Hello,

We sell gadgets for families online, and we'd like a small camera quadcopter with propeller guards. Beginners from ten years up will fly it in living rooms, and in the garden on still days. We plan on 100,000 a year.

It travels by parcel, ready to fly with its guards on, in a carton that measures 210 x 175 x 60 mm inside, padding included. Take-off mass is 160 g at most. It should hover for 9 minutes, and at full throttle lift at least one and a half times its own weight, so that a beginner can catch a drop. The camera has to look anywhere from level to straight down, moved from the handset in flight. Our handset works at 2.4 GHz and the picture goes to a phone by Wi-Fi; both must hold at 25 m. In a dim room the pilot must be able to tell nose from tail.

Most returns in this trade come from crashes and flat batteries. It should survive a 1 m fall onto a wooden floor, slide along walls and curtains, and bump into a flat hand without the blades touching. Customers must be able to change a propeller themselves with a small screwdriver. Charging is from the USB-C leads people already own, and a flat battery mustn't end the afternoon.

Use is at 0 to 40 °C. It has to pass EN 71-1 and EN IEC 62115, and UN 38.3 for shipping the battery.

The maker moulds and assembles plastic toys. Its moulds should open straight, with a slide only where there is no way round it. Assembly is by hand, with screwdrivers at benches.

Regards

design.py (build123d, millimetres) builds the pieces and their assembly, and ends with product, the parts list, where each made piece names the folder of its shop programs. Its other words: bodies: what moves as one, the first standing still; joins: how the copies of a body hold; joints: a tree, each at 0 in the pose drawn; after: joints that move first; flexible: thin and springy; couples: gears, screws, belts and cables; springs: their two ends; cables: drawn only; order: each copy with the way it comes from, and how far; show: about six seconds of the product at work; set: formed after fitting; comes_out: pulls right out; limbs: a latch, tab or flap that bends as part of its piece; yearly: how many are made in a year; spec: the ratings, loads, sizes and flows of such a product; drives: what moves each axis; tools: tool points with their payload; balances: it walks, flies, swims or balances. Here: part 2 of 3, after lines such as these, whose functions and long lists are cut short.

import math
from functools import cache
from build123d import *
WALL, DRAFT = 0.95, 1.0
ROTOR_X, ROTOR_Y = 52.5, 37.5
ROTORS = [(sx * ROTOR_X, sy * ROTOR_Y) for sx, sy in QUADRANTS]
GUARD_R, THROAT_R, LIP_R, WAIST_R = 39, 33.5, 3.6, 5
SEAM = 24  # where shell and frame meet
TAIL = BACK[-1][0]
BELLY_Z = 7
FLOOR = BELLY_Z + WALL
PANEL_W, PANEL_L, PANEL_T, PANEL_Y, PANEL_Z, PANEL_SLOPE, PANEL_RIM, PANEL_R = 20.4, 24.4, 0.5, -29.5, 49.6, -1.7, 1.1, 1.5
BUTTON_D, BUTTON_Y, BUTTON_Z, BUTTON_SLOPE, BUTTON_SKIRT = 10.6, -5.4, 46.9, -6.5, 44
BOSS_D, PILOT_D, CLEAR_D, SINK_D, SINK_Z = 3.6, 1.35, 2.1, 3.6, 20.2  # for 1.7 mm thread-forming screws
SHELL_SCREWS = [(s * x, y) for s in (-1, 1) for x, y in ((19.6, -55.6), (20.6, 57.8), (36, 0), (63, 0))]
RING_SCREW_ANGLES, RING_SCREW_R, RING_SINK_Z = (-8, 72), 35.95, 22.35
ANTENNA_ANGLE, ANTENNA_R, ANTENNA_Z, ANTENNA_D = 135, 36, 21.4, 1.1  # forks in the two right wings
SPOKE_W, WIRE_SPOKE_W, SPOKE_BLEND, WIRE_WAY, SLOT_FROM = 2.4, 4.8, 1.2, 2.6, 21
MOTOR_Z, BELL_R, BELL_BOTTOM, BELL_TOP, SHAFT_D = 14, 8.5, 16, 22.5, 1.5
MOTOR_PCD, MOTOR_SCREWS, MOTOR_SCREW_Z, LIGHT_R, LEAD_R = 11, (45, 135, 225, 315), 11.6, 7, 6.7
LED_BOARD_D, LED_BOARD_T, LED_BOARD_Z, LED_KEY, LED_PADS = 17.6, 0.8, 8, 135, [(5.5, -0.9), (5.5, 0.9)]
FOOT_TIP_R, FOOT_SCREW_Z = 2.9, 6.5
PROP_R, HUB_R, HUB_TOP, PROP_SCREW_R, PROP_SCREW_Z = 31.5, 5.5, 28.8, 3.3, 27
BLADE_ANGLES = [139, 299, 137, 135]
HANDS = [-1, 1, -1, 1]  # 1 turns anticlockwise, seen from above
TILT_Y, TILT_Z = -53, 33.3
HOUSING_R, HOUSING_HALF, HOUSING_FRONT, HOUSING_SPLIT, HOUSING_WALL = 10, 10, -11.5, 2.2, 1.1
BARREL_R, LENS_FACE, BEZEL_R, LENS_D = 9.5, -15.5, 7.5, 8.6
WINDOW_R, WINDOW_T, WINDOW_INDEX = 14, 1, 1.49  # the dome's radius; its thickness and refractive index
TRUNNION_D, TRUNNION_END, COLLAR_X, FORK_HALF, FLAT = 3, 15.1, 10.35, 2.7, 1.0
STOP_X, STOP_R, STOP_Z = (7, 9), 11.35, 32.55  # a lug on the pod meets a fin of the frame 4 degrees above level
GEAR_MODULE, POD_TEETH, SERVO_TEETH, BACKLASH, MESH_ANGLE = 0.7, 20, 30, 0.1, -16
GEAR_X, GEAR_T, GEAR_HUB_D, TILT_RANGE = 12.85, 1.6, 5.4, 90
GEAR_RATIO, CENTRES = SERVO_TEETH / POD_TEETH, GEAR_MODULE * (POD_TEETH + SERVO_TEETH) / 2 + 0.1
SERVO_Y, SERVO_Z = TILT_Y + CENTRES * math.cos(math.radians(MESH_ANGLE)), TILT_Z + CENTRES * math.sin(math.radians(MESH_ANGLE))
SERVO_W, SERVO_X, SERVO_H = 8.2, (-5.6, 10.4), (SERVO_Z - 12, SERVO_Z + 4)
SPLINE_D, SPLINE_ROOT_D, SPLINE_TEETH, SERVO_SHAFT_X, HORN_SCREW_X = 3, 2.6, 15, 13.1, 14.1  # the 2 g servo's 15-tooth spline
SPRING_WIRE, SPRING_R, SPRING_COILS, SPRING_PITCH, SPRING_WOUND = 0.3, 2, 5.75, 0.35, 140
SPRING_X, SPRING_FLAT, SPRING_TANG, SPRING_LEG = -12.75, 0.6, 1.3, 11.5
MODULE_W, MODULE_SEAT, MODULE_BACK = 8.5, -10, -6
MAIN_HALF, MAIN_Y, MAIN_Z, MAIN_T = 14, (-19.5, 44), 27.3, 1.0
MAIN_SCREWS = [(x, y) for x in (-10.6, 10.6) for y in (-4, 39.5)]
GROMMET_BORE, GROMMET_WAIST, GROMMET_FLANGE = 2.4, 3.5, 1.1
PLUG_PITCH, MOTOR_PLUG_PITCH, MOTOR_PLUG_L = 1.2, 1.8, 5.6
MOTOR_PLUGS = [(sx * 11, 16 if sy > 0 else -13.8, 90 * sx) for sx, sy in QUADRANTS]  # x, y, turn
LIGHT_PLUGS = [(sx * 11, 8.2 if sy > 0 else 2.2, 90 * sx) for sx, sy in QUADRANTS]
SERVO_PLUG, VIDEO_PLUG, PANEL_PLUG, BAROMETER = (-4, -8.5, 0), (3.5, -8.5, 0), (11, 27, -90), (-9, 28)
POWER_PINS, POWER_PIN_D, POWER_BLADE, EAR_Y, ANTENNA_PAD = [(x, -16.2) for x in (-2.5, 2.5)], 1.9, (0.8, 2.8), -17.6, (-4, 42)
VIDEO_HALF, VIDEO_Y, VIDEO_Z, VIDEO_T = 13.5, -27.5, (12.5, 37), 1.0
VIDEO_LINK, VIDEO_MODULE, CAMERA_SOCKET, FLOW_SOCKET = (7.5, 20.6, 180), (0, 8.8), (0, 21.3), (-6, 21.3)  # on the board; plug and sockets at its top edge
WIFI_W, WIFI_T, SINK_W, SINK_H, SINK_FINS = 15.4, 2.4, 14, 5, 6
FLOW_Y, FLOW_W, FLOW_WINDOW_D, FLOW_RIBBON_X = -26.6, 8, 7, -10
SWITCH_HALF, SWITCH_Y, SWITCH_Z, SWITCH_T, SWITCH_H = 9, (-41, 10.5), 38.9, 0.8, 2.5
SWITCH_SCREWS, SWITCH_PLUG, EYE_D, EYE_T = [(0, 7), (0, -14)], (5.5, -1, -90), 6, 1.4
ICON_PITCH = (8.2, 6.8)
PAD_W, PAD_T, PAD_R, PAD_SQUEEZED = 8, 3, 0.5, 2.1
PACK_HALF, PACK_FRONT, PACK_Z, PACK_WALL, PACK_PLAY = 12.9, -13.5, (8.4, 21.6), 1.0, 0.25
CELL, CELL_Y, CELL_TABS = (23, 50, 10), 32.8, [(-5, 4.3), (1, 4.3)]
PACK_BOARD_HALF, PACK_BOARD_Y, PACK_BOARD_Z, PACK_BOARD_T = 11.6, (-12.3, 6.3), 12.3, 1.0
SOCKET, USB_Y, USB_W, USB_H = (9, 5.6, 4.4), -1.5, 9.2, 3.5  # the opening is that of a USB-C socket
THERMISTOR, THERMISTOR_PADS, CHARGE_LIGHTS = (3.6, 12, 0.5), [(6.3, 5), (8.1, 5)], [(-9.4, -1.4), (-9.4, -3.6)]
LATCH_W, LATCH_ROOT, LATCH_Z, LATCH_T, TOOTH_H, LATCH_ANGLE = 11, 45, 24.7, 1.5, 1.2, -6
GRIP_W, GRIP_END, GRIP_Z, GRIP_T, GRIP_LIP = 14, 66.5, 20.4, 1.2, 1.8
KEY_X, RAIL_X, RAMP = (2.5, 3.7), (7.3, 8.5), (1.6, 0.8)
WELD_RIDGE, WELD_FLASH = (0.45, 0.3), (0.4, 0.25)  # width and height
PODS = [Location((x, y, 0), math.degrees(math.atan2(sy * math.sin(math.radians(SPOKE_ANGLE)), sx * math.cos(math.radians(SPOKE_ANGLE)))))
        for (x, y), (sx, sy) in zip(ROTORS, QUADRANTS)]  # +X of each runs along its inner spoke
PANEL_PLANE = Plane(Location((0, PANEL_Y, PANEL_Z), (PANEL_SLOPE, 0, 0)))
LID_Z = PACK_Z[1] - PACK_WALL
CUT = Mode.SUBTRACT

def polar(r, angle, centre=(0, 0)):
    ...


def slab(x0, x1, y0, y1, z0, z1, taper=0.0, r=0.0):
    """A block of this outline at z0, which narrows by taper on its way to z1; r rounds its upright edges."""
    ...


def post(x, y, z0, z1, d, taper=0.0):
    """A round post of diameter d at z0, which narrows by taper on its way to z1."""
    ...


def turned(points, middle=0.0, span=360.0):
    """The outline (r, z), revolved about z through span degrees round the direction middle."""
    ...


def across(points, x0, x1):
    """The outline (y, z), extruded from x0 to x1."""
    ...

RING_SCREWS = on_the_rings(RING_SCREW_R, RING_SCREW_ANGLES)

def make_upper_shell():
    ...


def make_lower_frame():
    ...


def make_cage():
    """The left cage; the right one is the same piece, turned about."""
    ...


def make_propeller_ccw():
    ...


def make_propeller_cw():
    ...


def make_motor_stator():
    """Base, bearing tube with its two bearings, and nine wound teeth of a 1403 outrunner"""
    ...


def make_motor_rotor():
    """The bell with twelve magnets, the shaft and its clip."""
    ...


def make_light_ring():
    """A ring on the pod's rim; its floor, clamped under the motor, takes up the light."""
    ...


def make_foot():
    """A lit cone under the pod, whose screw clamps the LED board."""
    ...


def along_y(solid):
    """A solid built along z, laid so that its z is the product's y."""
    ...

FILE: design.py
@cache
def housing(wall=0.0):
    """The pod: a drum behind the axis, a rounded box and the lens barrel ahead of it; with a wall, the room inside."""
    r, half, front, widest = HOUSING_R - wall, HOUSING_HALF - wall, HOUSING_FRONT + wall, HOUSING_SPLIT if wall else 0
    high = math.sqrt(r * r - widest * widest)
    with BuildPart() as pod:
        with BuildSketch(Plane.YZ) as side:
            with BuildLine():
                Polyline((widest, high), (front, high - 0.2), (front, 0.2 - high), (widest, -high))
                ThreePointArc((widest, -high), (r, 0), (widest, high))
            make_face()
            fillet(side.vertices().group_by(Axis.X)[0], 8 - wall)
        extrude(amount=half + 1, both=True)
        with BuildSketch(Plane.XY.offset(-15)):
            Polygon(*((s * x, y) for s in (1, -1) for x, y in [(half - 0.15, -13), (half, widest), (half - 0.15, 13)][::s]), align=None)
        extrude(amount=30, dir=(0, 0, 1), mode=Mode.INTERSECT)
        add(along_y(post(0, 0, LENS_FACE + 2 * wall, -3, 2 * (BARREL_R - 1.1 * wall), -1)).rotate(Axis.Y, 90))
    return pod.part


@cache
def make_camera_front():
    with BuildPart() as front:
        add(housing())
        fillet(front.edges().filter_by(GeomType.CIRCLE).sort_by(Axis.Y)[0], 0.5)
        add(along_y(turned([(BEZEL_R + 0.3, LENS_FACE + 0.6), (BEZEL_R + 0.4, LENS_FACE - 1.1), (BARREL_R - 0.2, LENS_FACE - 1.1), (BARREL_R - 0.15, LENS_FACE + 0.6)], 90, 72)))  # the lip under the lens
        add(housing(HOUSING_WALL), mode=CUT)
        add(slab(-15, 15, HOUSING_SPLIT, 15, -15, 15), mode=CUT)
        # The camera module's socket
        half = MODULE_W / 2 + 0.05
        add(along_y(slab(-half - 1.2, half + 1.2, -half - 1.2, half + 1.2, MODULE_BACK - 1, LENS_FACE + 1.5, -0.6, 1)))
        add(along_y(slab(-half, half, -half, half, MODULE_SEAT, 0, -0.6)), mode=CUT)
        add(along_y(turned([(0, LENS_FACE - 0.5), (BEZEL_R + 0.05, LENS_FACE - 0.5), (BEZEL_R + 0.05, LENS_FACE + 0.7), (LENS_D / 2 + 0.05, LENS_FACE + 0.7), (LENS_D / 2 + 0.05, LENS_FACE + 1.2),
                            (3.6, LENS_FACE + 1.2), (3.65, MODULE_SEAT + 1), (0, MODULE_SEAT + 1)])), mode=CUT)
        add(along_y(post(BEZEL_R - 0.6, 0, LENS_FACE, LENS_FACE + 1.15, 1.2)), mode=CUT)  # room for the bezel's gate
        # Trunnions, with flats for the gear and for the spring's tang
        r = TRUNNION_D / 2
        for s in (1, -1):
            add(turned([(0, HOUSING_HALF - 0.5), (2.1, HOUSING_HALF - 0.5), (2.1, COLLAR_X), (r, COLLAR_X), (r, TRUNNION_END - 0.3), (r - 0.3, TRUNNION_END), (0, TRUNNION_END)]).rotate(Axis.Y, s * 90))
        add([slab(GEAR_X, 20, -3, -FLAT, -3, 3), slab(-20, SPRING_X + SPRING_WIRE / 2, -3, -SPRING_FLAT, -3, 3)], mode=CUT)
    return front.part


@cache
def make_camera_back():
    inner = HOUSING_HALF - HOUSING_WALL
    with BuildPart() as ribs:  # they locate the front half and press the module home
        add([along_y(slab(s * (inner - 1.1), s * (inner - 0.05), -3.5, 3.5, HOUSING_SPLIT - 2, 10, -0.6)) for s in (1, -1)])
        add(along_y(slab(-0.6, 0.6, 1.45 - HOUSING_R, 2.9, HOUSING_SPLIT - 1.5, 10, -0.6)))
        add(along_y(slab(-0.52, 0.52, -2.5, 2.5, MODULE_BACK + PAD_SQUEEZED, HOUSING_SPLIT, -0.6)))
        add(housing(), mode=Mode.INTERSECT)
    with BuildPart() as rear:
        add(housing())
        add(housing(HOUSING_WALL), mode=CUT)
        add(slab(-15, 15, -20, HOUSING_SPLIT, -15, 15), mode=CUT)
        add(ribs.part)
        add(along_y(slab(STOP_X[0] - 0.3, STOP_X[1] + 0.3, -2.5, 0, HOUSING_R - 0.8, STOP_R, DRAFT)))
        add(ribbon_slot(), mode=CUT)
    return rear.part


def ribbon_slot():
    """Wide enough for the 12.5 mm end of the camera's ribbon"""
    return along_y(slab(-6.5, 6.5, 4.5, 5.5, HOUSING_R, 5, -4))


def make_lens_bezel():
    with BuildPart() as bezel:
        add(turned([(BEZEL_R - 0.95, 0), (BEZEL_R, 0), (BEZEL_R, 0.75), (BEZEL_R - 0.2, 0.95), (BEZEL_R - 0.75, 0.95), (BEZEL_R - 0.95, 0.75)]))
    return bezel.part


def make_lens_window():
    """A dome without power: its hollow back, bends the light out as much as its front bends it in."""
    apex, seat, rim, inner_r = 1.7, 3.6, LENS_D / 2, WINDOW_R - WINDOW_T * (1 - 1 / WINDOW_INDEX)
    sag = lambda radius, r: radius - math.sqrt(radius ** 2 - r ** 2)
    edge, hollow = (rim, apex - sag(WINDOW_R, rim)), (seat, apex - WINDOW_T - sag(inner_r, seat))
    with BuildPart() as window:
        with BuildSketch(Plane.XZ):
            with BuildLine():
                Polyline(hollow, (seat + 0.1, 0), (rim, 0), edge)
                RadiusArc(edge, (0, apex), -WINDOW_R)
                Line((0, apex), (0, apex - WINDOW_T))
                RadiusArc((0, apex - WINDOW_T), hollow, inner_r)
            make_face()
        revolve(axis=Axis.Z)
    return window.part


def make_camera_module():
    """Sensor, holder and M7 x 0.35 lens"""
    half, holder, tip = MODULE_W / 2, MODULE_BACK - MODULE_SEAT, MODULE_BACK - LENS_FACE - 1.6
    with BuildPart() as module:
        add(slab(-half, half, -half, half, 0, holder))
        add(turned([(0, holder), (3.5, holder), (3.5, tip), (2.4, tip), (1.2, tip - 0.6), (0, tip - 0.3)]))
    return module.part


def make_servo_case():
    """A 2 g servo with its two lugs, about its output axis"""
    low, high, half, lug = SERVO_H[0] - SERVO_Z, SERVO_H[1] - SERVO_Z, SERVO_W / 2, SERVO_X[1] - 3.6
    with BuildPart() as case:
        add(slab(*SERVO_X, -half, half, low, high, r=0.6))
        add(slab(lug - 0.5, lug + 0.5, -half, half, low - 2.8, high + 2.8))
        with Locations(Plane.YZ.offset(lug)):
            with Locations((0, low - 1.5), (0, high + 1.5)):
                Cylinder(0.6, 2, mode=CUT)
        add(Solid.make_cylinder(SPLINE_D / 2 + 0.03, 5, Plane.YZ.offset(SERVO_X[1] - 4)), mode=CUT)
    return case.part


def spline(play=0.0):
    """The section of the servo's spline; with play, of its bore."""
    with BuildSketch() as section:
        Polygon(*(polar(d / 2 + play, (k + t) * 360 / SPLINE_TEETH) for k in range(SPLINE_TEETH)
                  for d, t in ((SPLINE_ROOT_D, -0.42), (SPLINE_D, -0.08), (SPLINE_D, 0.08), (SPLINE_ROOT_D, 0.42))), align=None)
    return section.sketch


def make_servo_output():
    inside, neck = SERVO_X[1] - 3.95, SERVO_X[1] + 0.2
    with BuildPart() as output:
        add(Solid.make_cylinder(SPLINE_D / 2, neck - inside, Plane.YZ.offset(inside)))
        extrude(Plane.YZ.offset(neck) * spline(), SERVO_SHAFT_X - neck, dir=(1, 0, 0))
        add(Solid.make_cylinder(0.7, 4, Plane.YZ.offset(SERVO_SHAFT_X - 3.8)), mode=CUT)
    return output.part


def root_r(teeth):
    return GEAR_MODULE * (teeth / 2 - 1.25)


def tooth(teeth):
    """An involute tooth of 20 degrees along +X, thinned by half the backlash."""
    pitch_r = GEAR_MODULE * teeth / 2
    base, tip, foot = pitch_r * math.cos(math.radians(20)), pitch_r + GEAR_MODULE, root_r(teeth) - 0.3
    involute = lambda r: math.tan(math.acos(base / r)) - math.acos(base / r)
    half = lambda r: math.degrees((math.pi * GEAR_MODULE - BACKLASH) / (4 * pitch_r) + involute(pitch_r) - involute(r))
    with BuildSketch() as section:
        with BuildLine():
            for s in (1, -1):
                Spline(*(polar(r, s * half(r)) for r in (base + (tip - base) * (k / 4) ** 1.5 for k in range(5))))
            Line(polar(tip, half(tip)), polar(tip, -half(tip)))
            Polyline(polar(base, half(base)), polar(foot, half(base) + 0.5), polar(foot, -half(base) - 0.5), polar(base, -half(base)))
        make_face()
    return section.sketch


def make_pod_gear():
    """Pressed on the left trunnion's flat as far as its shoulder, and shut in by the cheek; z runs outward"""
    flank, pitch, hub = tooth(POD_TEETH), 360 / POD_TEETH, TRUNNION_END - GEAR_X
    bore, tip = TRUNNION_D / 2 - 0.04, GEAR_MODULE * (POD_TEETH / 2 + 1)
    with BuildPart() as gear:
        with BuildSketch():
            Circle(root_r(POD_TEETH))
            with PolarLocations(0, POD_TEETH, MESH_ANGLE + pitch / 2):
                add(flank)
        extrude(amount=GEAR_T)
        add(turned([(tip - 0.9, -0.1), (tip + 0.1, -0.1), (tip + 0.1, 0.4)]), mode=CUT)  # the teeth's ends are chamfered to slide into mesh
        add(post(0, 0, 0.5, hub, GEAR_HUB_D))
        with BuildSketch():
            Circle(bore)
            with Locations((-FLAT - 1, 0)):
                Rectangle(2, 4, mode=CUT)
        extrude(amount=hub, mode=CUT)
        chamfer(gear.faces().sort_by(Axis.Z)[0].inner_wires()[0].edges().filter_by(GeomType.CIRCLE), 0.3)
    return gear.part


def make_servo_gear():
    """A sector, screwed on the servo's spline, with two teeth to spare at each end; z runs outward from the teeth's inner face"""
    flank, pitch = tooth(SERVO_TEETH), 360 / SERVO_TEETH
    count, first = round(TILT_RANGE / GEAR_RATIO / pitch) + 5, MESH_ANGLE + 180 - 2 * pitch
    span, hub, floor = count * pitch, SERVO_X[1] + 0.3 - GEAR_X, SERVO_SHAFT_X - GEAR_X
    with BuildPart() as gear:
        with BuildSketch():
            with PolarLocations(0, count, first, span):
                add(flank)
        extrude(amount=GEAR_T)
        add(turned([(0, 0), (root_r(SERVO_TEETH), 0), (root_r(SERVO_TEETH), GEAR_T), (0, GEAR_T)], first + (span - pitch) / 2, span))
        add(post(0, 0, hub, GEAR_T, GEAR_HUB_D))
        extrude(spline(0.02).moved(Pos(0, 0, floor)), floor - hub, dir=(0, 0, -1), mode=CUT)
        add([post(0, 0, hub - 0.1, hub + 0.45, SPLINE_D + 0.7, 45), post(0, 0, 0, GEAR_T, 1.6), post(0, 0, HORN_SCREW_X - GEAR_X, GEAR_T, 3)], mode=CUT)
    return gear.part


def make_tilt_spring():
    """Left-hand coils about z; the tang lies on the trunnion's flat, the leg on a rib of the frame"""
    bend = SPRING_FLAT + SPRING_WIRE / 2
    with BuildPart() as spring:
        with BuildLine() as path:
            coils = Helix(SPRING_PITCH, SPRING_COILS * SPRING_PITCH, SPRING_R, lefthand=True)
            knee = TangentArc(coils @ 0, coils @ 0 - Vector(bend, 0, 0) - (coils % 0) * bend, tangent=-(coils % 0))
            tang = Line(knee @ 1, knee @ 1 - Vector(SPRING_R - bend + SPRING_TANG, 0, 0))
            Line(coils @ 1, coils @ 1 + (coils % 1) * SPRING_LEG)
        with BuildSketch(Plane(tang @ 1, z_dir=(1, 0, 0))):
            Circle(SPRING_WIRE / 2)
        sweep(path=path.wire())
    return spring.part


# ================================================================ top of the fuselage
def make_icon_panel():
    with BuildPart() as panel:
        with BuildSketch():
            RectangleRounded(PANEL_W, PANEL_L, PANEL_R)
        extrude(amount=PANEL_T)
    return panel.part


ICONS = [(i * ICON_PITCH[0] / 2, PANEL_Y + j * ICON_PITCH[1]) for i in (-1, 1) for j in (-1, 0, 1)]


def make_light_baffle():
    """Six light wells between switch board and panel"""
    (w, l), web, foot = ICON_PITCH, 0.6, SWITCH_Z + SWITCH_T
    with BuildPart() as baffle:
        add(slab(-w - web / 2, w + web / 2, PANEL_Y - 1.5 * l - web / 2, PANEL_Y + 1.5 * l + web / 2, foot, 51, 0.3, 1))
        add([slab(x - (w - web) / 2, x + (w - web) / 2, y - (l - web) / 2, y + (l - web) / 2, 51, foot - 1, 0.6, 0.5) for x, y in ICONS], mode=CUT)
        split(bisect_by=PANEL_PLANE.offset(-PANEL_T), keep=Keep.BOTTOM)
    return baffle.part


@cache
def make_power_button():
    """A cap with the power sign sunk in it; its flexure ends in an eye round a boss, held between the shell's ribs and the switch board."""
    board, (_, eye_y) = SWITCH_Z + SWITCH_T, SWITCH_SCREWS[0]
    face, arm = Plane(Location((0, BUTTON_Y, BUTTON_Z), (BUTTON_SLOPE, 0, 0))), board + EYE_T - 1.1
    with BuildPart() as button:
        add(post(0, BUTTON_Y, arm, 50, BUTTON_D + 0.1, 0.6))
        split(bisect_by=face, keep=Keep.BOTTOM)
        fillet(button.faces().sort_by(Axis.Z)[-1].edges(), 0.3)
        add(post(0, BUTTON_Y, board, 50, BUTTON_D - 1.9, 0.6).split(face.offset(-1.2), Keep.BOTTOM), mode=CUT)
        add(slab(-7, 7, BUTTON_Y - 7, BUTTON_Y + 7, board, BUTTON_SKIRT).cut(slab(-1, 1, BUTTON_Y, BUTTON_Y + 8, board, 50, -0.6)), mode=CUT)  # leaves one leg
        with BuildSketch(face):
            with BuildLine(mode=Mode.PRIVATE) as sign:
                CenterArc((0, 0), 2.9, -55, 290)
                Line((0, -0.2), (0, -3.6))
            for line in sign.edges():
                SlotArc(line, 0.6)
        extrude(amount=-0.2, mode=CUT)
        add(post(0, BUTTON_Y, board + SWITCH_H, BUTTON_Z - 0.8, 2, -DRAFT))
        # Flexure and eye
        rim = BUTTON_Y + BUTTON_D / 2
        add([slab(-0.95, 0.95, rim - 0.6, eye_y, arm, board + EYE_T), post(0, eye_y, board, board + EYE_T, EYE_D)])
        add(post(0, eye_y, board - 1, board + 2, BOSS_D + 0.25), mode=CUT)
    return button.part


# ================================================================ battery
def pack_notches():
    """Openings for the power socket and the USB-C socket; tongues of the lid close them above."""
    low = PACK_BOARD_Z + PACK_BOARD_T - 0.1
    return [slab(-SOCKET[0] / 2 - 0.1, SOCKET[0] / 2 + 0.1, PACK_FRONT - 1, PACK_FRONT + 1.2, low, 22, -3.2), slab(PACK_HALF - 1.2, PACK_HALF + 1, USB_Y - USB_W / 2, USB_Y + USB_W / 2, low, 22, -3.2)]


@cache
def make_battery_tray():
    low, inner = PACK_Z[0], PACK_HALF - PACK_WALL
    with BuildPart() as tray:
        add(slab(-PACK_HALF, PACK_HALF, PACK_FRONT, TAIL, LID_Z, low, 0.7, 0.8))
        fillet(tray.faces().sort_by(Axis.Z)[0].edges(), 0.5)
        add(slab(-inner, inner, PACK_FRONT + PACK_WALL, TAIL - PACK_WALL, LID_Z, low + PACK_WALL, 0.7, 0.3), mode=CUT)
        # The grip: a finger hooks behind its lip while the thumb presses the latch
        add(slab(-GRIP_W / 2, GRIP_W / 2, TAIL - 0.9, GRIP_END, GRIP_Z, GRIP_Z - GRIP_T, r=0.4))
        add(slab(-GRIP_W / 2, GRIP_W / 2, GRIP_END - GRIP_T, GRIP_END, GRIP_Z - GRIP_T, GRIP_Z - GRIP_T - GRIP_LIP, DRAFT, 0.4))
        add([slab(s * (inner - 1.6), s * (inner + 0.2), y - 1.2, y + 1.2, PACK_BOARD_Z, low + 0.5) for s in (1, -1) for y in (PACK_BOARD_Y[0] + 0.7, PACK_BOARD_Y[1] - 0.7)])
        add([slab(s * (inner - 2), s * (inner + 0.2), PACK_BOARD_Y[1] + 0.2, PACK_BOARD_Y[1] + 1.3, PACK_BOARD_Z + 3, low + 0.5, -0.6) for s in (1, -1)])
        add(pack_notches(), mode=CUT)
    return tray.part


def latch_gap(end):
    """The outline (y, z) of the room under the latch's arm, which opens a little toward the tail."""
    opening = (end - LATCH_ROOT) / (TAIL - LATCH_ROOT) * 0.18
    return [(end, LATCH_Z - LATCH_T + opening), (LATCH_ROOT, LATCH_Z - LATCH_T), (LATCH_ROOT, PACK_Z[1] + 0.18), (end, PACK_Z[1] + 0.18 - opening)]


@cache
def plain_lid():
    """The lid without its weld."""
    inner, board, top = PACK_HALF - PACK_WALL, PACK_BOARD_Z + PACK_BOARD_T, PACK_Z[1]
    catch, tip, half = TAIL - WALL - 0.2, LATCH_Z + TOOTH_H, LATCH_W / 2
    with BuildPart() as latch:
        add(across([(LATCH_ROOT - 2.2, top - 0.2), (LATCH_ROOT - 1.6, LATCH_Z), (catch - 3.5, LATCH_Z), (catch - 0.7, tip), (catch, tip), (catch, LATCH_Z), (GRIP_END - 3, LATCH_Z),
                    (GRIP_END - 1.7, LATCH_Z + 0.8), (GRIP_END, LATCH_Z + 0.8), *latch_gap(GRIP_END)[:2], (LATCH_ROOT, top - 0.2)], -half, half))
        add([across([(LATCH_ROOT - 10, top - 0.2), (LATCH_ROOT - 1.2, top - 0.2), (LATCH_ROOT - 1.2, LATCH_Z - 0.3)], x - 0.45, x + 0.45) for x in (1 - half, half - 1)])
        add(slab(-half, half, 0, 80, top - 0.3, tip + 1, 0.6), mode=Mode.INTERSECT)
    with BuildPart() as lid:
        add(slab(-PACK_HALF, PACK_HALF, PACK_FRONT, TAIL, LID_Z, top, r=0.8))
        add(across([(PACK_FRONT - RAMP[0], top - 1), (PACK_FRONT + RAMP[0], top), (PACK_FRONT - RAMP[0], top)], -20, 20), mode=CUT)  # lead-in
        add([latch.part, across([(LATCH_ROOT, top - 0.2), *latch_gap(TAIL)[2:], (TAIL, top - 0.2)], -half - 0.7, half + 0.7)])
        # Two ears close the tail beside the latch; a fin off the middle refuses a pack that is upside down
        add([slab(s * (half + 1.1), s * (PACK_HALF - 0.8), TAIL - PACK_WALL, TAIL, top, SEAM - 0.2, 0.6) for s in (1, -1)])
        add(slab(*KEY_X, PACK_FRONT + RAMP[0] + 0.2, PACK_FRONT + 9, top, LATCH_Z, DRAFT))
        add([post(x, y, LID_Z, top, 1.2) for x, y in CHARGE_LIGHTS], mode=CUT)
        add([slab(-SOCKET[0] / 2 - 0.2, SOCKET[0] / 2 + 0.2, PACK_FRONT + 0.1, PACK_FRONT + 1.1, board + SOCKET[2] + 0.1, LID_Z + 0.2, -0.6),
             slab(inner - 0.2, PACK_HALF - 0.1, USB_Y - USB_W / 2 - 0.05, USB_Y + USB_W / 2 + 0.05, board + USB_H, LID_Z + 0.2, -0.6)])
        add([slab(s * (inner - 1), s * (inner - 0.1), y - 4, y + 4, LID_Z - 1, LID_Z + 0.2) for s in (1, -1) for y in (18, 50)])
        add([post(s * (inner - 1.3), PACK_BOARD_Y[0] + 1.5, board, LID_Z + 0.2, 1.4, -0.6) for s in (1, -1)])
        add(post(1.3 - inner, PACK_BOARD_Y[1] - 1, board, LID_Z + 0.2, 1.4, -0.6))
    return lid.part


def lid_bead(inset, width, high, taper=0.0):
    """A bead under the lid, so far inside its edge."""
    ring = lambda inset, taper: slab(inset - PACK_HALF, PACK_HALF - inset, PACK_FRONT + inset, TAIL - inset, LID_Z, LID_Z - high, taper)
    with BuildPart() as bead:
        add(ring(inset, taper))
        add([ring(inset + width, -taper), *pack_notches()], mode=CUT)
    return bead.part


def make_battery_lid():
    """As welded on: the energy director that it is moulded with has flowed into a bead of flash inside the tray's rim."""
    with BuildPart() as lid:
        add(plain_lid())
        add(lid_bead(PACK_WALL + 0.02, *WELD_FLASH))
    return lid.part


def make_thermistor():
    with BuildPart() as film:
        Box(*THERMISTOR, align=(Align.CENTER, Align.MIN, Align.MIN))
    return film.part


def make_cell():
    with BuildPart() as cell:
        Box(*CELL, align=(Align.CENTER, Align.CENTER, Align.MIN))
        fillet(cell.edges().filter_by(Axis.Y), 2)
    return cell.part


def blades(grip=0.0, play=0.0):
    """The two flat contacts of the battery's connector; with grip and play, the socket's forks, in which they float up and down."""
    z, thick, high = PACK_BOARD_Z + PACK_BOARD_T + SOCKET[2] / 2, POWER_BLADE[0] / 2 + grip, POWER_BLADE[1] / 2 + play
    return [slab(x - thick, x + thick, PACK_FRONT - 1, PACK_FRONT + 4.5 + play, z - high, z + high) for x, _ in POWER_PINS]


def make_battery_socket():
    top = PACK_BOARD_Z + PACK_BOARD_T
    with BuildPart() as socket:
        add(slab(-SOCKET[0] / 2, SOCKET[0] / 2, PACK_FRONT + 0.1, PACK_FRONT + 0.1 + SOCKET[1], top, top + SOCKET[2], r=0.4))
        add(blades(0.02, 0.3), mode=CUT)
    return socket.part


def make_battery_plug():
    y = POWER_PINS[0][1]
    with BuildPart() as plug:
        add(slab(-4.6, 4.6, y - 2.2, PACK_FRONT - 0.3, PACK_BOARD_Z + 0.5, PACK_BOARD_Z + 6, r=0.4))
        add(slab(-RAIL_X[1] - 0.2, RAIL_X[1] + 0.2, EAR_Y - 0.6, EAR_Y + 0.6, PACK_BOARD_Z + 0.5, PACK_BOARD_Z + 6))
        add(slab(-4.6, 4.6, y - 1.5, y + 1.5, PACK_BOARD_Z + 5, MAIN_Z, r=0.4))
        add([*blades(), *(post(x, y, MAIN_Z - 1, MAIN_Z + MAIN_T + 0.6, POWER_PIN_D - 0.2) for x, y in POWER_PINS)])
    return plug.part


# ================================================================ boards and what sits on them
def board(half, y0, y1, thick, holes=(), r=1.5):
    with BuildPart() as plate:
        add(slab(-half, half, y0, y1, 0, thick, r=r))
        for (x, y), d in holes:
            add(post(x, y, -1, 3, d), mode=CUT)
    return plate.part


def make_main_board():
    return board(MAIN_HALF, *MAIN_Y, MAIN_T, [*((at, GROMMET_WAIST) for at in MAIN_SCREWS), *((at, POWER_PIN_D) for at in POWER_PINS)])


def make_video_board():
    return board(VIDEO_HALF, 0, VIDEO_Z[1] - VIDEO_Z[0], VIDEO_T, r=0.5)


def make_switch_board():
    return board(SWITCH_HALF, *SWITCH_Y, SWITCH_T, [(at, CLEAR_D) for at in SWITCH_SCREWS])


def make_battery_board():
    return board(PACK_BOARD_HALF, *PACK_BOARD_Y, PACK_BOARD_T, r=0.6)


def make_led_board():
    with BuildPart() as plate:
        with BuildSketch():
            Circle(LED_BOARD_D / 2)
            Circle(CLEAR_D / 2, mode=CUT)
            with Locations(polar(LED_BOARD_D / 2 + 0.2, LED_KEY)):
                Circle(1, mode=CUT)
        extrude(amount=LED_BOARD_T)
    return plate.part


def make_plug(ways):
    """A keyed 1.2 mm wire-to-board header and its plug, whose wires leave toward -y, drawn as one"""
    half = PLUG_PITCH * ways / 2 + 0.9
    with BuildPart() as plug:
        add(slab(-half, half, -2.2, 2.2, 0, 1.2))
        add(slab(0.7 - half, half - 0.7, -2.2, 1.6, 1.2, 1.55))
        add(slab(-half, 0.7 - half, 0.6, 1.6, 1.2, 1.55))
    return plug.part


def make_motor_plug():
    """A keyed 1.8 mm header and its plug, whose wires leave toward -y, drawn as one; the plug alone is 5.8 x 1.9"""
    half, end = MOTOR_PLUG_PITCH + 2, MOTOR_PLUG_L / 2
    with BuildPart() as plug:
        add(slab(-half, half, -end, end, 0, 1.9))
        add(slab(0.9 - half, half - 0.9, -end, end - 0.8, 1.9, 2.3))
        add(slab(-half, 0.9 - half, end - 2, end - 0.8, 1.9, 2.3))
    return plug.part


def make_wifi_module():
    with BuildPart() as module:
        Box(WIFI_W, WIFI_W, WIFI_T, align=(Align.CENTER, Align.CENTER, Align.MIN))
        add(slab(WIFI_W / 2 - 3.6, WIFI_W, WIFI_W / 2 - 3.6, WIFI_W, 0.8, WIFI_T), mode=CUT)  # the corner with the antenna's socket
    return module.part


def make_heat_sink():
    fin = 0.8
    with BuildPart() as sink:
        Box(SINK_W, SINK_W, 1, align=(Align.CENTER, Align.CENTER, Align.MIN))
        with GridLocations((SINK_W - fin) / (SINK_FINS - 1), 0, SINK_FINS, 1):
            Box(fin, SINK_W, SINK_H, align=(Align.CENTER, Align.CENTER, Align.MIN))
    return sink.part


def make_switch_body():
    with BuildPart() as body:
        add(slab(-2.1, 2.1, -1.6, 1.6, 0, SWITCH_H - 0.7, r=0.3))
        add(post(0, 0, 0.6, SWITCH_H, 2.3), mode=CUT)
    return body.part


def make_switch_plunger():
    with BuildPart() as plunger:
        add(post(0, 0, 0.9, SWITCH_H, 2.1))
    return plunger.part


def make_barometer():
    with BuildPart() as sensor:
        Box(2, 2.5, 0.95, align=(Align.CENTER, Align.CENTER, Align.MIN))
    return sensor.part


def make_foam_pad():
    with BuildPart() as pad:
        with BuildSketch():
            RectangleRounded(PAD_W, PAD_W, PAD_R)
        extrude(amount=PAD_T)
    return pad.part


def make_flow_camera():
    with BuildPart() as camera:
        add(slab(-FLOW_W / 2, FLOW_W / 2, -FLOW_W / 2, FLOW_W / 2, 0, VIDEO_Z[0] - FLOOR - 0.8))
        add(post(0, 0, 0, -0.7, 4.2, 20))
    return camera.part


def make_flow_window():
    with BuildPart() as window:
        with BuildSketch():
            Circle(FLOW_WINDOW_D / 2)
        extrude(amount=PANEL_T)
    return window.part


def make_grommet():
    """Drawn as fitted: its screw's shoulder lets the flanges be squeezed by a fifth."""
    f, bore, waist, rim = GROMMET_FLANGE, GROMMET_BORE / 2, GROMMET_WAIST / 2, 2.3
    with BuildPart() as grommet:
        add(turned([(bore, -f), (rim, -f), (rim, 0), (waist, 0), (waist, MAIN_T), (rim, MAIN_T), (rim, MAIN_T + f), (bore, MAIN_T + f)]))
    return grommet.part


def make_screw(d, length, head_d, head_h, point=0.2):
    """A cross-recessed pan head screw."""
    with BuildPart() as screw:
        add(turned([(0, -length), (max(d / 2 - point, 0.15), -length), (d / 2, point - length), (d / 2, 0), (head_d / 2, 0), (head_d / 2, head_h), (0, head_h)]))
        fillet(screw.edges().filter_by(GeomType.CIRCLE).sort_by(Axis.Z)[-1], 0.45 * head_h)
        with PolarLocations(0, 2, angular_range=180):
            add(slab(-0.28 * head_d, 0.28 * head_d, -0.06 * head_d, 0.06 * head_d, 0.4 * head_h, 2), mode=CUT)
    return screw.part


def make_shoulder_screw():
    """It is tightened on its shoulder, so that the grommet stays soft."""
    shoulder = MAIN_T + 2 * GROMMET_FLANGE
    with BuildPart() as screw:
        add(make_screw(1.7, shoulder + 4, 4.2, 1, 0.4))
        add(post(0, 0, 0, -shoulder, GROMMET_BORE))
    return screw.part


# ================================================================ where things stand
FLIP = Rot(180, 0, 0)
TILT, SERVO = Pos(0, TILT_Y, TILT_Z), Pos(0, SERVO_Y, SERVO_Z)
SPINS = [Location((x, y, 0), angle) for (x, y), angle in zip(ROTORS, BLADE_ANGLES)]
MAIN, SWITCH = Pos(0, 0, MAIN_Z), Pos(0, 0, SWITCH_Z)
VIDEO = Pos(0, VIDEO_Y, VIDEO_Z[0]) * Rot(90, 0, 0)
SPRING = TILT * Location(Plane((SPRING_X, 0, 0), x_dir=(0, 0, -1), z_dir=(-1, 0, 0)))
SENSOR = Pos(sum(x for x, _ in THERMISTOR_PADS) / 2, CELL_Y - CELL[1] / 2 + 1, PACK_Z[0] + PACK_WALL + CELL[2])
on_main = lambda x, y, turn=0: MAIN * Location((x, y, MAIN_T), turn)
under = lambda x, y, turn=0: Location((x, y, 0), turn) * Rot(0, 180, 0)
forward = lambda y: TILT * Pos(0, y, 0) * Rot(90, 0, 0)
GEAR = Location(Plane.YZ.offset(GEAR_X))

if __name__ == "__main__":
    cage, ccw, cw, stator, rotor = make_cage(), make_propeller_ccw(), make_propeller_cw(), make_motor_stator(), make_motor_rotor()
    ring, foot, led_board, grommet, foam = make_light_ring(), make_foot(), make_led_board(), make_grommet(), make_foam_pad()
    plug2, plug3, plug4, motor_plug = make_plug(2), make_plug(3), make_plug(4), make_motor_plug()
    screw, short_screw, board_screw = make_screw(1.7, 6, 3.2, 1.4, 0.9), make_screw(1.7, 5, 3.2, 1.4, 0.9), make_shoulder_screw()
    motor_screw, prop_screw, small_screw = make_screw(1.6, 4, 3.2, 1.3), make_screw(1.4, 6, 2.5, 0.9), make_screw(1.4, 4, 2.7, 1.15, 0.7)
    assembly = Compound(children=[
        Location() * make_lower_frame(),  # Lower frame-1
        Location() * make_upper_shell(),  # Upper shell-1
        *[Rot(0, 0, turn) * cage for turn in (0, 180)],  # Cage
        *[place * cw for place in SPINS[0::2]],  # Propeller CW
        *[place * ccw for place in SPINS[1::2]],  # Propeller CCW

        *[place * Pos(s * PROP_SCREW_R, 0, PROP_SCREW_Z) * prop_screw for place in SPINS for s in (1, -1)],  # Propeller screw
        *[place * stator for place in PODS],  # Motor stator
        *[place * rotor for place in SPINS],  # Motor rotor
        *[place * Pos(*polar(MOTOR_PCD / 2, a), MOTOR_SCREW_Z) * FLIP * motor_screw for place in PODS for a in MOTOR_SCREWS],  # Motor screw
        *[place * ring for place in PODS[:2]],  # Blue light ring
        *[place * ring for place in PODS[2:]],  # Red light ring
        *[place * foot for place in PODS[:2]],  # Blue foot
        *[place * foot for place in PODS[2:]],  # Red foot
        *[place * Pos(0, 0, LED_BOARD_Z) * led_board for place in PODS],  # LED board
        *[place * Pos(0, 0, FOOT_SCREW_Z) * FLIP * screw for place in PODS],  # Foot screw
        TILT * make_camera_front(),  # Camera front-1
        TILT * make_camera_back(),  # Camera back-1
        forward(LENS_FACE + 0.7) * make_lens_bezel(),  # Lens bezel-1
        forward(LENS_FACE + 1.2) * make_lens_window(),  # Lens window-1
        forward(MODULE_BACK) * make_camera_module(),  # Camera module-1
        forward(MODULE_BACK + PAD_T) * foam,  # Foam pad-1
        SERVO * make_servo_case(),  # Servo case-1
        SERVO * make_servo_output(),  # Servo output-1
        TILT * GEAR * make_pod_gear(),  # Pod gear-1
        SERVO * GEAR * make_servo_gear(),  # Servo gear-1
        SERVO * Pos(HORN_SCREW_X, 0, 0) * Rot(0, 90, 0) * small_screw,  # Horn screw-1
        SPRING * make_tilt_spring(),  # Tilt spring-1
        Location(PANEL_PLANE.offset(-PANEL_T)) * make_icon_panel(),  # Icon panel-1
        Location() * make_light_baffle(),  # Light baffle-1
        Location() * make_power_button(),  # Power button-1
        SWITCH * make_switch_board(),  # Switch board-1
        SWITCH * Pos(0, BUTTON_Y, SWITCH_T) * make_switch_body(),  # Switch body-1
        SWITCH * Pos(0, BUTTON_Y, SWITCH_T) * make_switch_plunger(),  # Switch plunger-1
        *[SWITCH * Pos(x, y) * FLIP * short_screw for x, y in SWITCH_SCREWS],  # Switch board screw
        MAIN * make_main_board(),  # Main board-1
        *[MAIN * Pos(x, y) * grommet for x, y in MAIN_SCREWS],  # Grommet
        *[on_main(x, y) * Pos(0, 0, GROMMET_FLANGE) * board_screw for x, y in MAIN_SCREWS],  # Main board screw
        *[on_main(*at) * motor_plug for at in MOTOR_PLUGS],  # Motor plug
        *[on_main(*at) * plug2 for at in LIGHT_PLUGS],  # Light plug
        on_main(*SERVO_PLUG) * plug3,  # Servo plug-1
        on_main(*PANEL_PLUG) * plug3,  # Panel plug-1
        SWITCH * under(*SWITCH_PLUG) * plug3,  # Panel plug-2
        on_main(*VIDEO_PLUG) * plug4,  # Video plug-1
        VIDEO * under(*VIDEO_LINK) * plug4,  # Video plug-2
        on_main(*BAROMETER) * make_barometer(),  # Barometer-1
        on_main(*BAROMETER) * foam,  # Foam pad-2
        Location() * make_battery_plug(),  # Battery plug-1
        VIDEO * make_video_board(),  # Video board-1
        VIDEO * under(*VIDEO_MODULE) * make_wifi_module(),  # Wi-Fi module-1
        VIDEO * under(*VIDEO_MODULE) * Pos(0, 0, WIFI_T) * make_heat_sink(),  # Heat sink-1
        Pos(0, FLOW_Y, FLOOR + 0.5) * make_flow_camera(),  # Flow camera-1
        Pos(0, FLOW_Y, BELLY_Z) * make_flow_window(),  # Flow window-1
        *[Pos(x, y, SINK_Z) * FLIP * screw for x, y in SHELL_SCREWS],  # Shell screw
        *[Pos(x, y, RING_SINK_Z) * FLIP * small_screw for x, y in RING_SCREWS],  # Ring screw
        Location() * make_battery_tray(),  # Battery tray-1
        Location() * make_battery_lid(),  # Battery lid-1
        Pos(0, CELL_Y, PACK_Z[0] + PACK_WALL) * make_cell(),  # Cell-1
        SENSOR * make_thermistor(),  # Thermistor-1
        Pos(0, 0, PACK_BOARD_Z) * make_battery_board(),  # Battery board-1
        Location() * make_battery_socket(),  # Battery socket-1
    ])


# ================================================================ the product
def copies(name, count, first=1):
    return [f"{name}-{n}" for n in range(first, first + count)]


def way(place, point, heading, body="frame"):
    """A point of a cable with its heading, given in the coordinates of place."""
    at = (place * Pos(*point)).position
    return [body, [round(v, 2) for v in at], [round(v, 2) for v in ((place * Pos(*(Vector(point) + Vector(heading)))).position - at).normalized()]]


def into(plug, pin, ways, sense=1):
    """The end of a wire in its pin of a plug; sense -1 where the wire starts there."""
    return way(plug, (PLUG_PITCH * (pin - (ways - 1) / 2), -2.2, 0.8), (0, sense, 0))


def along_spoke(pod, lane, lift):
    """Under the inner spoke, up through its eye and along its slot into the shoulder."""
    return [way(pod, (r, lane, z + lift), (1, 0, 0.48)) for r, z in ((15, 12.2), (SLOT_FROM + 0.6, 15.1), (THROAT_R + 0.5, 21.4))]


def motor_wires(pod, plug):
    """The three phases, which come with their plug on."""
    wires = []
    for pin, colour in zip((-1, 0, 1), ("black", "yellow", "red")):
        lane, across_plug = 0.85 * pin, MOTOR_PLUG_PITCH * pin
        start = [way(pod, (LEAD_R, lane, 16.4), (0, 0, -1)), way(pod, (LEAD_R, lane, 13.9), (0, 0, -1)), way(pod, (LEAD_R + 3.3, lane, 10.6), (1, 0, 0))]
        end = [way(plug, (0.8 * across_plug - 0.8 * math.copysign(1, plug.position.X * plug.position.Y), -8, -2.2), (0, 1, 0.9)), way(plug, (across_plug, -MOTOR_PLUG_L / 2, 1.1), (0, 1, 0))]
        wires.append({"d": 0.8, "finish": f"{colour} plastic", "through": [*start, *along_spoke(pod, lane, 0.4), *end]})
    return wires


def light_wires(pod, plug):
    """The LED board's two leads, which come with their plug on."""
    wires, (x, y, _) = [], plug.position
    ahead = math.copysign(1, y - pod.position.Y)
    for pin, colour in enumerate(("red", "black")):
        lane = 0.85 * (pin - 0.5)
        start = [way(pod, (*LED_PADS[pin], LED_BOARD_Z + LED_BOARD_T + 0.25), (1, 0, 0.1)), way(pod, (LEAD_R + 2.8, lane, 9.8), (1, 0, 0.2))]
        rise = way(HERE, (math.copysign(20 + lane, x), y - ahead * 3, 25.5), (-math.copysign(0.7, x), ahead, 0.6))
        wires.append({"d": 0.5, "finish": f"{colour} plastic", "through": [*start, *along_spoke(pod, lane, -0.35), rise, into(plug, pin, 2)]})
    return wires


def in_the_wing(sy):
    """An antenna's way past the right wing's screw into its fork."""
    ring = Pos(-ROTOR_X, sy * ROTOR_Y)
    at = lambda r, angle: (-polar(r, angle)[0], sy * polar(r, angle)[1], ANTENNA_Z + (angle > ANTENNA_ANGLE + 5) * 0.6)
    return [way(ring, at(r, angle), (-math.sin(math.radians(angle)), -sy * math.cos(math.radians(angle)), 0)) for r, angle in ((THROAT_R + 1.7, 150), (ANTENNA_R, ANTENNA_ANGLE), (ANTENNA_R, ANTENNA_ANGLE - 3))]


HERE = Location()
ROTOR_NAMES = ["front left rotor", "front right rotor", "rear right rotor", "rear left rotor"]
PROPELLERS = ["Propeller CW-1", "Propeller CCW-1", "Propeller CW-2", "Propeller CCW-2"]
RINGS, FEET = copies("Blue light ring", 2) + copies("Red light ring", 2), copies("Blue foot", 2) + copies("Red foot", 2)
GREY, BLACK = "#a9abae plastic", "#38393b plastic"
MOTOR = "brushless outrunner motor 1403, 8500 rpm/V, 3.7 V, 3.6 A continuous, 5 A peak, sensorless"
SERVO_NAME = "2 g micro servo 3.7 V with potentiometer, 0.02 N m"
TACT = "tact switch PTS810, 4.2 x 3.2 x 2.5, 2.6 N"
PLUG = "Molex Pico-EZmate {}-way header with keyed plug, 3 A"
UP, DOWN = [0, 0, 1], [0, 0, -1]
spin = lambda degrees: {name: hand * degrees for name, hand in zip(ROTOR_NAMES, HANDS)}

product = {
    "name": "Toy camera quadcopter with propeller guards",
    "yearly": 100000,
    "pieces": {
        "Lower frame": {"folder": "lower_frame", "material": "ABS", "finish": "#8f9194 plastic"},
        "Upper shell": {"folder": "upper_shell", "material": "ABS", "finish": GREY},
        "Cage": {"folder": "cage", "material": "PA6", "finish": BLACK},
        "Propeller CW": {"folder": "propeller_cw", "material": "PA6", "finish": "#505153 plastic"},
        "Propeller CCW": {"folder": "propeller_ccw", "material": "PA6", "finish": "#505153 plastic"},
        "Blue light ring": {"folder": "light_ring", "material": "PC", "finish": "#1fb0ff plastic"},
        "Red light ring": {"folder": "light_ring", "material": "PC", "finish": "#ff1c1c plastic"},
        "Blue foot": {"folder": "foot", "material": "PC", "finish": "#1fb0ff plastic"},
        "Red foot": {"folder": "foot", "material": "PC", "finish": "#ff1c1c plastic"},
        "Camera front": {"folder": "camera_front", "material": "ABS", "finish": BLACK},
        "Camera back": {"folder": "camera_back", "material": "ABS", "finish": BLACK},
        "Lens bezel": {"folder": "lens_bezel", "material": "ABS", "finish": "chrome"},
        "Lens window": {"folder": "lens_window", "material": "acrylic", "finish": "clear"},
        "Pod gear": {"folder": "pod_gear", "material": "acetal (POM)", "finish": "white plastic"},
        "Servo gear": {"folder": "servo_gear", "material": "PA6", "finish": "white plastic"},
        "Tilt spring": {"folder": "tilt_spring", "material": "stainless spring steel 301", "finish": "stainless steel", "flexible": True},
        "Icon panel": {"folder": "icon_panel", "material": "PC", "finish": BLACK},
        "Light baffle": {"folder": "light_baffle", "material": "silicone", "finish": "black rubber"},
        "Power button": {"folder": "power_button", "material": "ABS", "finish": GREY},
        "Flow window": {"folder": "flow_window", "material": "PC", "finish": "clear"},
        "Foam pad": {"folder": "foam_pad", "material": "foam", "finish": "black foam"},
        "Battery tray": {"folder": "battery_tray", "material": "ABS V0", "finish": "#8f9194 plastic"},
        "Battery lid": {"folder": "battery_lid", "material": "ABS V0", "finish": "#8f9194 plastic", "set": True},
        "Main board": {"folder": "main_board", "material": "FR4"},
        "Video board": {"folder": "video_board", "material": "FR4"},
        "Switch board": {"folder": "switch_board", "material": "FR4"},
        "Battery board": {"folder": "battery_board", "material": "FR4"},
        "LED board": {"folder": "led_board", "material": "FR4"},
        "Motor stator": {"bought": MOTOR, "finish": "copper", "grams": 2.8,
                         "threads": [{"male": False, "d": 1.6, "pitch": 0.35, "from": [*polar(MOTOR_PCD / 2, a), MOTOR_Z], "to": [*polar(MOTOR_PCD / 2, a), MOTOR_Z + 1.6]} for a in MOTOR_SCREWS]},
        "Motor rotor": {"bought": MOTOR, "finish": "aluminium", "grams": 2.0,
                        "threads": [{"male": False, "d": 1.4, "pitch": 0.3, "from": [s * PROP_SCREW_R, 0, BELL_TOP], "to": [s * PROP_SCREW_R, 0, BELL_TOP - 1.5]} for s in (1, -1)]},
        "Servo case": {"bought": SERVO_NAME, "finish": "black plastic", "grams": 2.0},
        "Servo output": {"bought": SERVO_NAME, "finish": "white plastic", "grams": 0.1,
                         "threads": [{"male": False, "d": 1.4, "pitch": -0.63, "from": [SERVO_SHAFT_X, 0, 0], "to": [SERVO_SHAFT_X - 3.8, 0, 0]}]},
        "Camera module": {"bought": "OV2640 camera module 8.5 x 8.5 with lens and 24-way ribbon", "finish": "#4a5468 plastic", "grams": 0.8},
        "Flow camera": {"bought": "optical flow sensor module 8 x 8 with lens and 6-way ribbon", "finish": "black plastic", "grams": 0.4},
        "Cell": {"bought": "lithium-polymer pouch cell 102350, 3.7 V 1.2 Ah, 25 C", "finish": "aluminium", "grams": 23},
        "Thermistor": {"bought": "film NTC thermistor 10k with two leads", "finish": "#c08a30 plastic", "grams": 0.03},
        "Wi-Fi module": {"bought": "ESP32-S3-MINI-1U Wi-Fi module, 3.3 V 1.1 W", "finish": "steel", "grams": 0.9},
        "Heat sink": {"bought": "finned heat sink 14 x 14 x 5 with thermal tape, 30 K/W", "material": "aluminium", "finish": "black anodised aluminium", "grams": 1.25},
        "Battery socket": {"bought": "2-pole blade socket for 2.8 x 0.8 blades, 5 mm pitch, 30 A", "finish": "black plastic", "grams": 0.4},
        "Battery plug": {"bought": "2-pole plug with 2.8 x 0.8 blades, right angle, with two ears, 5 mm pitch, 30 A", "finish": "black plastic", "grams": 0.8},
        "Motor plug": {"bought": "3-way high-current header with keyed plug, 1.8 mm pitch, 6 A", "finish": "black plastic", "grams": 0.16},
        "Light plug": {"bought": PLUG.format(2), "finish": "white plastic", "grams": 0.05},
        "Video plug": {"bought": PLUG.format(4), "finish": "white plastic", "grams": 0.07},
        "Servo plug": {"bought": PLUG.format(3), "finish": "white plastic", "grams": 0.06},
        "Panel plug": {"bought": PLUG.format(3), "finish": "white plastic", "grams": 0.06},
        "Switch body": {"bought": TACT, "finish": "steel", "grams": 0.04},
        "Switch plunger": {"bought": TACT, "finish": "black plastic", "grams": 0.01},
        "Barometer": {"bought": "BMP280 pressure sensor", "finish": "steel", "grams": 0.01},
        "Grommet": {"bought": "silicone damping grommet for a 3.5 hole in a 1 mm board, bore 2.4, 3.7 high", "material": "silicone", "finish": "#e06a20 rubber", "grams": 0.04},
        "Propeller screw": {"bought": "pan head screw M1.4x6, cross recess, with locking patch", "material": "steel", "finish": "zinc steel", "grams": 0.09,
                            "threads": [{"male": True, "d": 1.4, "pitch": 0.3, "from": [0, 0, 0], "to": [0, 0, -6]}]},
        "Motor screw": {"bought": "ISO7045 M1.6x4"},  # ordered with a locking patch
        "Foot screw": {"bought": "TAPPING 1.7x6"},
        "Shell screw": {"bought": "TAPPING 1.7x6"},
        "Ring screw": {"bought": "TAPPING 1.4x4"},
        "Horn screw": {"bought": "TAPPING 1.4x4"},
        "Switch board screw": {"bought": "TAPPING 1.7x5"},
        "Main board screw": {"bought": "thread-forming shoulder screw 1.7 x 4, shoulder 2.4 x 3.2, cross recess", "material": "steel", "finish": "zinc steel", "grams": 0.26,
                             "threads": [{"male": True, "d": 1.7, "pitch": -0.64, "from": [0, 0, -MAIN_T - 2 * GROMMET_FLANGE], "to": [0, 0, -MAIN_T - 2 * GROMMET_FLANGE - 4]}]},
    },
    "bodies": {
        "frame": ["Lower frame-1"],
        **{name: [f"Motor rotor-{k + 1}", PROPELLERS[k], *copies("Propeller screw", 2, 2 * k + 1)] for k, name in enumerate(ROTOR_NAMES)},
        "camera": ["Camera front-1", "Camera back-1", "Lens bezel-1", "Lens window-1", "Camera module-1", "Foam pad-1", "Pod gear-1"],
        "servo gear": ["Servo output-1", "Servo gear-1", "Horn screw-1"],
        "battery": ["Battery tray-1", "Battery lid-1", "Cell-1", "Thermistor-1", "Battery board-1", "Battery socket-1"],
    },
    "joins": [
        *([cage, "Upper shell-1", "snap"] for cage in copies("Cage", 2)),
        ["Camera back-1", "Camera front-1", "glue"], ["Lens bezel-1", "Camera front-1", "glue"], ["Lens window-1", "Camera front-1", "glue"], ["Foam pad-1", "Camera module-1", "glue"],
        ["Pod gear-1", "Camera front-1", "press"], ["Flow camera-1", "Lower frame-1", "glue"],
        ["Servo case-1", "Lower frame-1", "glue"], ["Cell-1", "Battery tray-1", "glue"], ["Thermistor-1", "Cell-1", "glue"], ["Heat sink-1", "Wi-Fi module-1", "glue"],  # with tape
        ["Icon panel-1", "Upper shell-1", "glue"], ["Flow window-1", "Lower frame-1", "glue"], ["Foam pad-2", "Main board-1", "glue"],
        *([part, "Main board-1", "solder"] for part in [*copies("Motor plug", 4), *copies("Light plug", 4), "Servo plug-1", "Panel plug-1", "Video plug-1", "Barometer-1", "Battery plug-1"]),
        ["Video plug-2", "Video board-1", "solder"], ["Panel plug-2", "Switch board-1", "solder"], ["Switch body-1", "Switch board-1", "solder"],
        ["Battery socket-1", "Battery board-1", "solder"], ["Wi-Fi module-1", "Video board-1", "solder"],
        ["Battery lid-1", "Battery tray-1", "weld"],  # ultrasonic
    ],
    "joints": [
        *({"name": name, "type": "hinge", "on": "frame", "moves": name, "at": [x, y, BELL_TOP], "axis": UP} for name, (x, y) in zip(ROTOR_NAMES, ROTORS)),
        {"name": "camera tilt", "type": "hinge", "on": "frame", "moves": "camera", "at": [0, TILT_Y, TILT_Z], "axis": [1, 0, 0], "range": [0, TILT_RANGE]},
        {"name": "tilt servo", "type": "hinge", "on": "frame", "moves": "servo gear", "at": [SERVO_X[1], SERVO_Y, SERVO_Z], "axis": [-1, 0, 0], "range": [0, TILT_RANGE / GEAR_RATIO]},
        {"name": "battery", "type": "slide", "on": "frame", "moves": "battery", "at": [0, TAIL, sum(PACK_Z) / 2], "axis": [0, 1, 0], "range": [0, 75], "comes_out": True, "after": {"battery latch": LATCH_ANGLE}},
    ],
    "couples": [{"follows": "camera tilt", "drive": "tilt servo", "ratio": GEAR_RATIO, "between": ["Pod gear-1", "Servo gear-1"]}],
    "springs": [{"copy": "Tilt spring-1", "from": way(SPRING, (-SPRING_TANG, SPRING_FLAT + SPRING_WIRE / 2, 0), UP, "camera")[:2],
                 "to": way(SPRING, (SPRING_LEG, SPRING_R, SPRING_COILS * SPRING_PITCH), UP)[:2]}],
    "limbs": [
        {"name": "battery latch", "of": "Battery lid-1", "box": [[-LATCH_W / 2 - 0.4, LATCH_ROOT + 0.2, LATCH_Z - LATCH_T - 0.4], [LATCH_W / 2 + 0.4, GRIP_END + 0.4, LATCH_Z + TOOTH_H + 0.3]],
         "at": [0, LATCH_ROOT, LATCH_Z - LATCH_T / 2], "axis": [1, 0, 0], "range": [LATCH_ANGLE, 0]},
        {"name": "power button", "of": "Power button-1", "box": [[-6, BUTTON_Y - 6, SWITCH_Z + SWITCH_T], [6, SWITCH_SCREWS[0][1] - EYE_D / 2 - 0.3, 48]],
         "at": [0, SWITCH_SCREWS[0][1] - EYE_D / 2, SWITCH_Z + SWITCH_T + 0.75], "axis": [1, 0, 0], "range": [0, 1.5], "with": ["Switch plunger-1"]},
    ],
    "drives": [
        *({"joint": name, "by": [f"Motor stator-{k + 1}", f"Motor rotor-{k + 1}"], "rated": 0.0038, "peak": 0.0053, "speed": 120000, "brake": False} for k, name in enumerate(ROTOR_NAMES)),
        {"joint": "tilt servo", "by": ["Servo case-1", "Servo output-1"], "rated": 0.01, "peak": 0.02, "speed": 60, "brake": False},
    ],
    "tools": [{"on": "Camera front-1", "at": [0, TILT_Y + LENS_FACE, TILT_Z], "payload_kg": 0}],
    "balances": True,
    # VBAT: the cell's 3.7 V (3.0 to 4.2), 8 A in hover and 21 A at most, through the battery board's protection and the blade connector to the motor drivers.
    # The protection trips at about 40 A cold and 33 A warm, and within seconds above the 30 A of cell and connector. The flight controller limits the throttle so that the rail stays over 3.2 V.
    # VSW, 1 A: VBAT through the main board's latch and a 2 A fuse. A press of two seconds on the power button sets or drops the latch;
    # without VSW the drivers get no throttle and all drives stop.
    # +3V0, 0.15 A, from VSW: flight controller, gyro, barometer, receiver.
    # The video board, 1.6 W: a step-up converter that works down to 2 V holds 3.66 V before its 3.3 V regulator (0.37 A), which feeds those for 2.8 and 1.2 V.
    # Each motor, 2.9 A in hover (15000 rpm) and 5 A at most (20000 rpm, 1.8 times the weight in all): its own controller and three 5 A half bridges
    # on the main board, three leads to its 6 A motor plug. The controller reads a shunt, holds the current to 5 A and stops a blocked rotor; no brake, no encoder (back EMF).
    # Each LED board, 30 mA from VSW: two leads beside the motor's to its light plug; one transistor switches all four.
    # Servo, 0.25 A from VSW: three leads to the servo plug. Power button and panel LEDs: three leads to the panel plug.
    # Camera and flow camera: ribbons to the video board, which has four leads (VSW, ground, serial both ways) to the video plug.
    # Antennas: a wire on the main board for the receiver, a coaxial one on the video board's Wi-Fi module.
    # The battery is charged out of the aircraft, by USB-C: a thermistor on the cell has two leads to its board; red shows charging, green full.
    "cables": [
        *(wire for pod, at in zip(PODS, MOTOR_PLUGS) for wire in motor_wires(pod, on_main(*at))),
        *(wire for pod, at in zip(PODS, LIGHT_PLUGS) for wire in light_wires(pod, on_main(*at))),
        *({"d": 0.6, "finish": f"{colour} plastic", "through": [way(HERE, (SERVO_X[0], SERVO_Y + 1, SERVO_Z + 0.7 * pin), (-1, 0, 0)), way(HERE, (-14.6, VIDEO_Y - 0.5, 30 + 0.7 * pin), (0, 1, 0.1)),
                                                               way(HERE, (-8.5 + 0.9 * pin, -18.5, 31.5), (1, 0.9, 0)), into(on_main(*SERVO_PLUG), pin, 3)]}
          for pin, colour in enumerate(("brown", "red", "orange"))),
        *({"d": 0.6, "finish": f"{colour} plastic", "through": [into(VIDEO * under(*VIDEO_LINK), pin, 4, -1), way(HERE, (VIDEO_LINK[0] + PLUG_PITCH * (pin - 1.5), VIDEO_Y + 3.2, 37.6), (0, 1, 0)),
                                                               into(on_main(*VIDEO_PLUG), pin, 4)]} for pin, colour in enumerate(("red", "black", "white", "green"))),
        # The panel's leads lie in a loop, with some slack to lift the upper shell off the frame
        *({"d": 0.6, "finish": f"{colour} plastic", "through": [into(on_main(*PANEL_PLUG), pin, 3, -1), way(HERE, (3.4 + 0.8 * pin, 33, 31.5), (0, 1, 0.1)), way(HERE, (0, 37.4 + 0.8 * pin, 33), (-1, 0, 0.1)),
                                                               way(HERE, (-3.4 - 0.8 * pin, 30, 33.5), (0, -1, 0)), way(HERE, (-3.4 - 0.8 * pin, 8, 35), (0, -1, 0.1)), into(SWITCH * under(*SWITCH_PLUG), 2 - pin, 3)]}
          for pin, colour in enumerate(("red", "black", "white"))),
        # Two ribbons, drawn by their thickness; the camera's hangs in a loop behind the pod, which gives it its 90 degrees
        {"d": 0.2, "finish": "black plastic", "through": [way(TILT, (0, MODULE_BACK, -4.2), (0, 1, -0.1), "camera"), way(TILT, (0, 8.6, -5), (0, 1, -0.1), "camera"),
                                                            way(HERE, (0, -42.2, 25.2), (0, 1, 0)), way(HERE, (0, -40.8, 31), (0, 0, 1)), way(HERE, (0, -37.5, VIDEO_Z[1] - 0.5), (0, 1, 0.3)),
                                                            way(HERE, (0, VIDEO_Y - 3.6, VIDEO_Z[1] + 1), (0, 1, 0)), way(VIDEO, (CAMERA_SOCKET[0], CAMERA_SOCKET[1] + 2, VIDEO_T + 1), (0, -1, 0))]},
        # The flow camera's runs up beside the heat sink, so that it is plugged in from above with the board in place
        {"d": 0.2, "finish": "black plastic", "through": [way(HERE, (-FLOW_W / 2, FLOW_Y + 2, VIDEO_Z[0] - 0.6), (-1, 0, 0)), way(HERE, (FLOW_RIBBON_X, VIDEO_Y + 3.3, 17), (0, 0, 1)),
                                                            way(HERE, (FLOW_RIBBON_X, VIDEO_Y + 3.3, 29), (0, 0, 1)), way(HERE, (FLOW_SOCKET[0], VIDEO_Y + 3.3, VIDEO_Z[1] - 0.5), (0, 0, 1)),
                                                            way(HERE, (FLOW_SOCKET[0], VIDEO_Y + 2.1, VIDEO_Z[1] + 0.8), (0, -1, 0)), way(VIDEO, (FLOW_SOCKET[0], FLOW_SOCKET[1] + 2, -1), (0, -1, 0))]},
        # The antennas' free ends are pressed into the frame's forks before the shell goes on
        {"d": ANTENNA_D, "finish": "grey plastic", "through": [way(on_main(*ANTENNA_PAD), (0, 0, 0.6), (-0.3, 1, 0)), way(HERE, (-13, 48, 26.5), (-1, 0.3, -0.5)), *in_the_wing(1)]},
        {"d": ANTENNA_D, "finish": "grey plastic", "through": [way(VIDEO * under(*VIDEO_MODULE), (WIFI_W / 2 - 1.8, WIFI_W / 2 - 1.8, 1.4), (1, 0, 0)), way(HERE, (-11.4, VIDEO_Y + 1.6, 26.6), (-1, -0.1, -0.2)),
                                                                 way(HERE, (-16, VIDEO_Y - 3, 24.5), (0, -1, -0.2)), way(HERE, (-16.6, -42, 22.5), (-0.1, -1, 0)), *in_the_wing(-1)]},
        *({"d": 0.4, "finish": "black plastic", "through": [way(SENSOR, (x - SENSOR.position.X, 0, THERMISTOR[2] / 2), (0, -1, 0), "battery"), way(HERE, (x, y, 17), DOWN, "battery"),
                                                            way(HERE, (x, y, PACK_BOARD_Z + PACK_BOARD_T), DOWN, "battery")]} for x, y in THERMISTOR_PADS),
        *({"d": 1.3, "finish": f"{colour} plastic", "through": [way(HERE, (x, at, PACK_BOARD_Z + PACK_BOARD_T + 0.65), (0, -1, 0), "battery") for at in (CELL_Y - CELL[1] / 2, y)]}
          for (x, y), colour in zip(CELL_TABS, ("red", "black"))),
    ],
    "order": [
        {"put": ["Lower frame-1"]},
        {"put": RINGS, "from": UP, "travel": 20},
        *({"put": [f"Motor stator-{k}", f"Motor rotor-{k}"], "from": UP, "travel": 20} for k in range(1, 5)),
        {"put": copies("Motor screw", 16), "from": DOWN, "travel": 15},
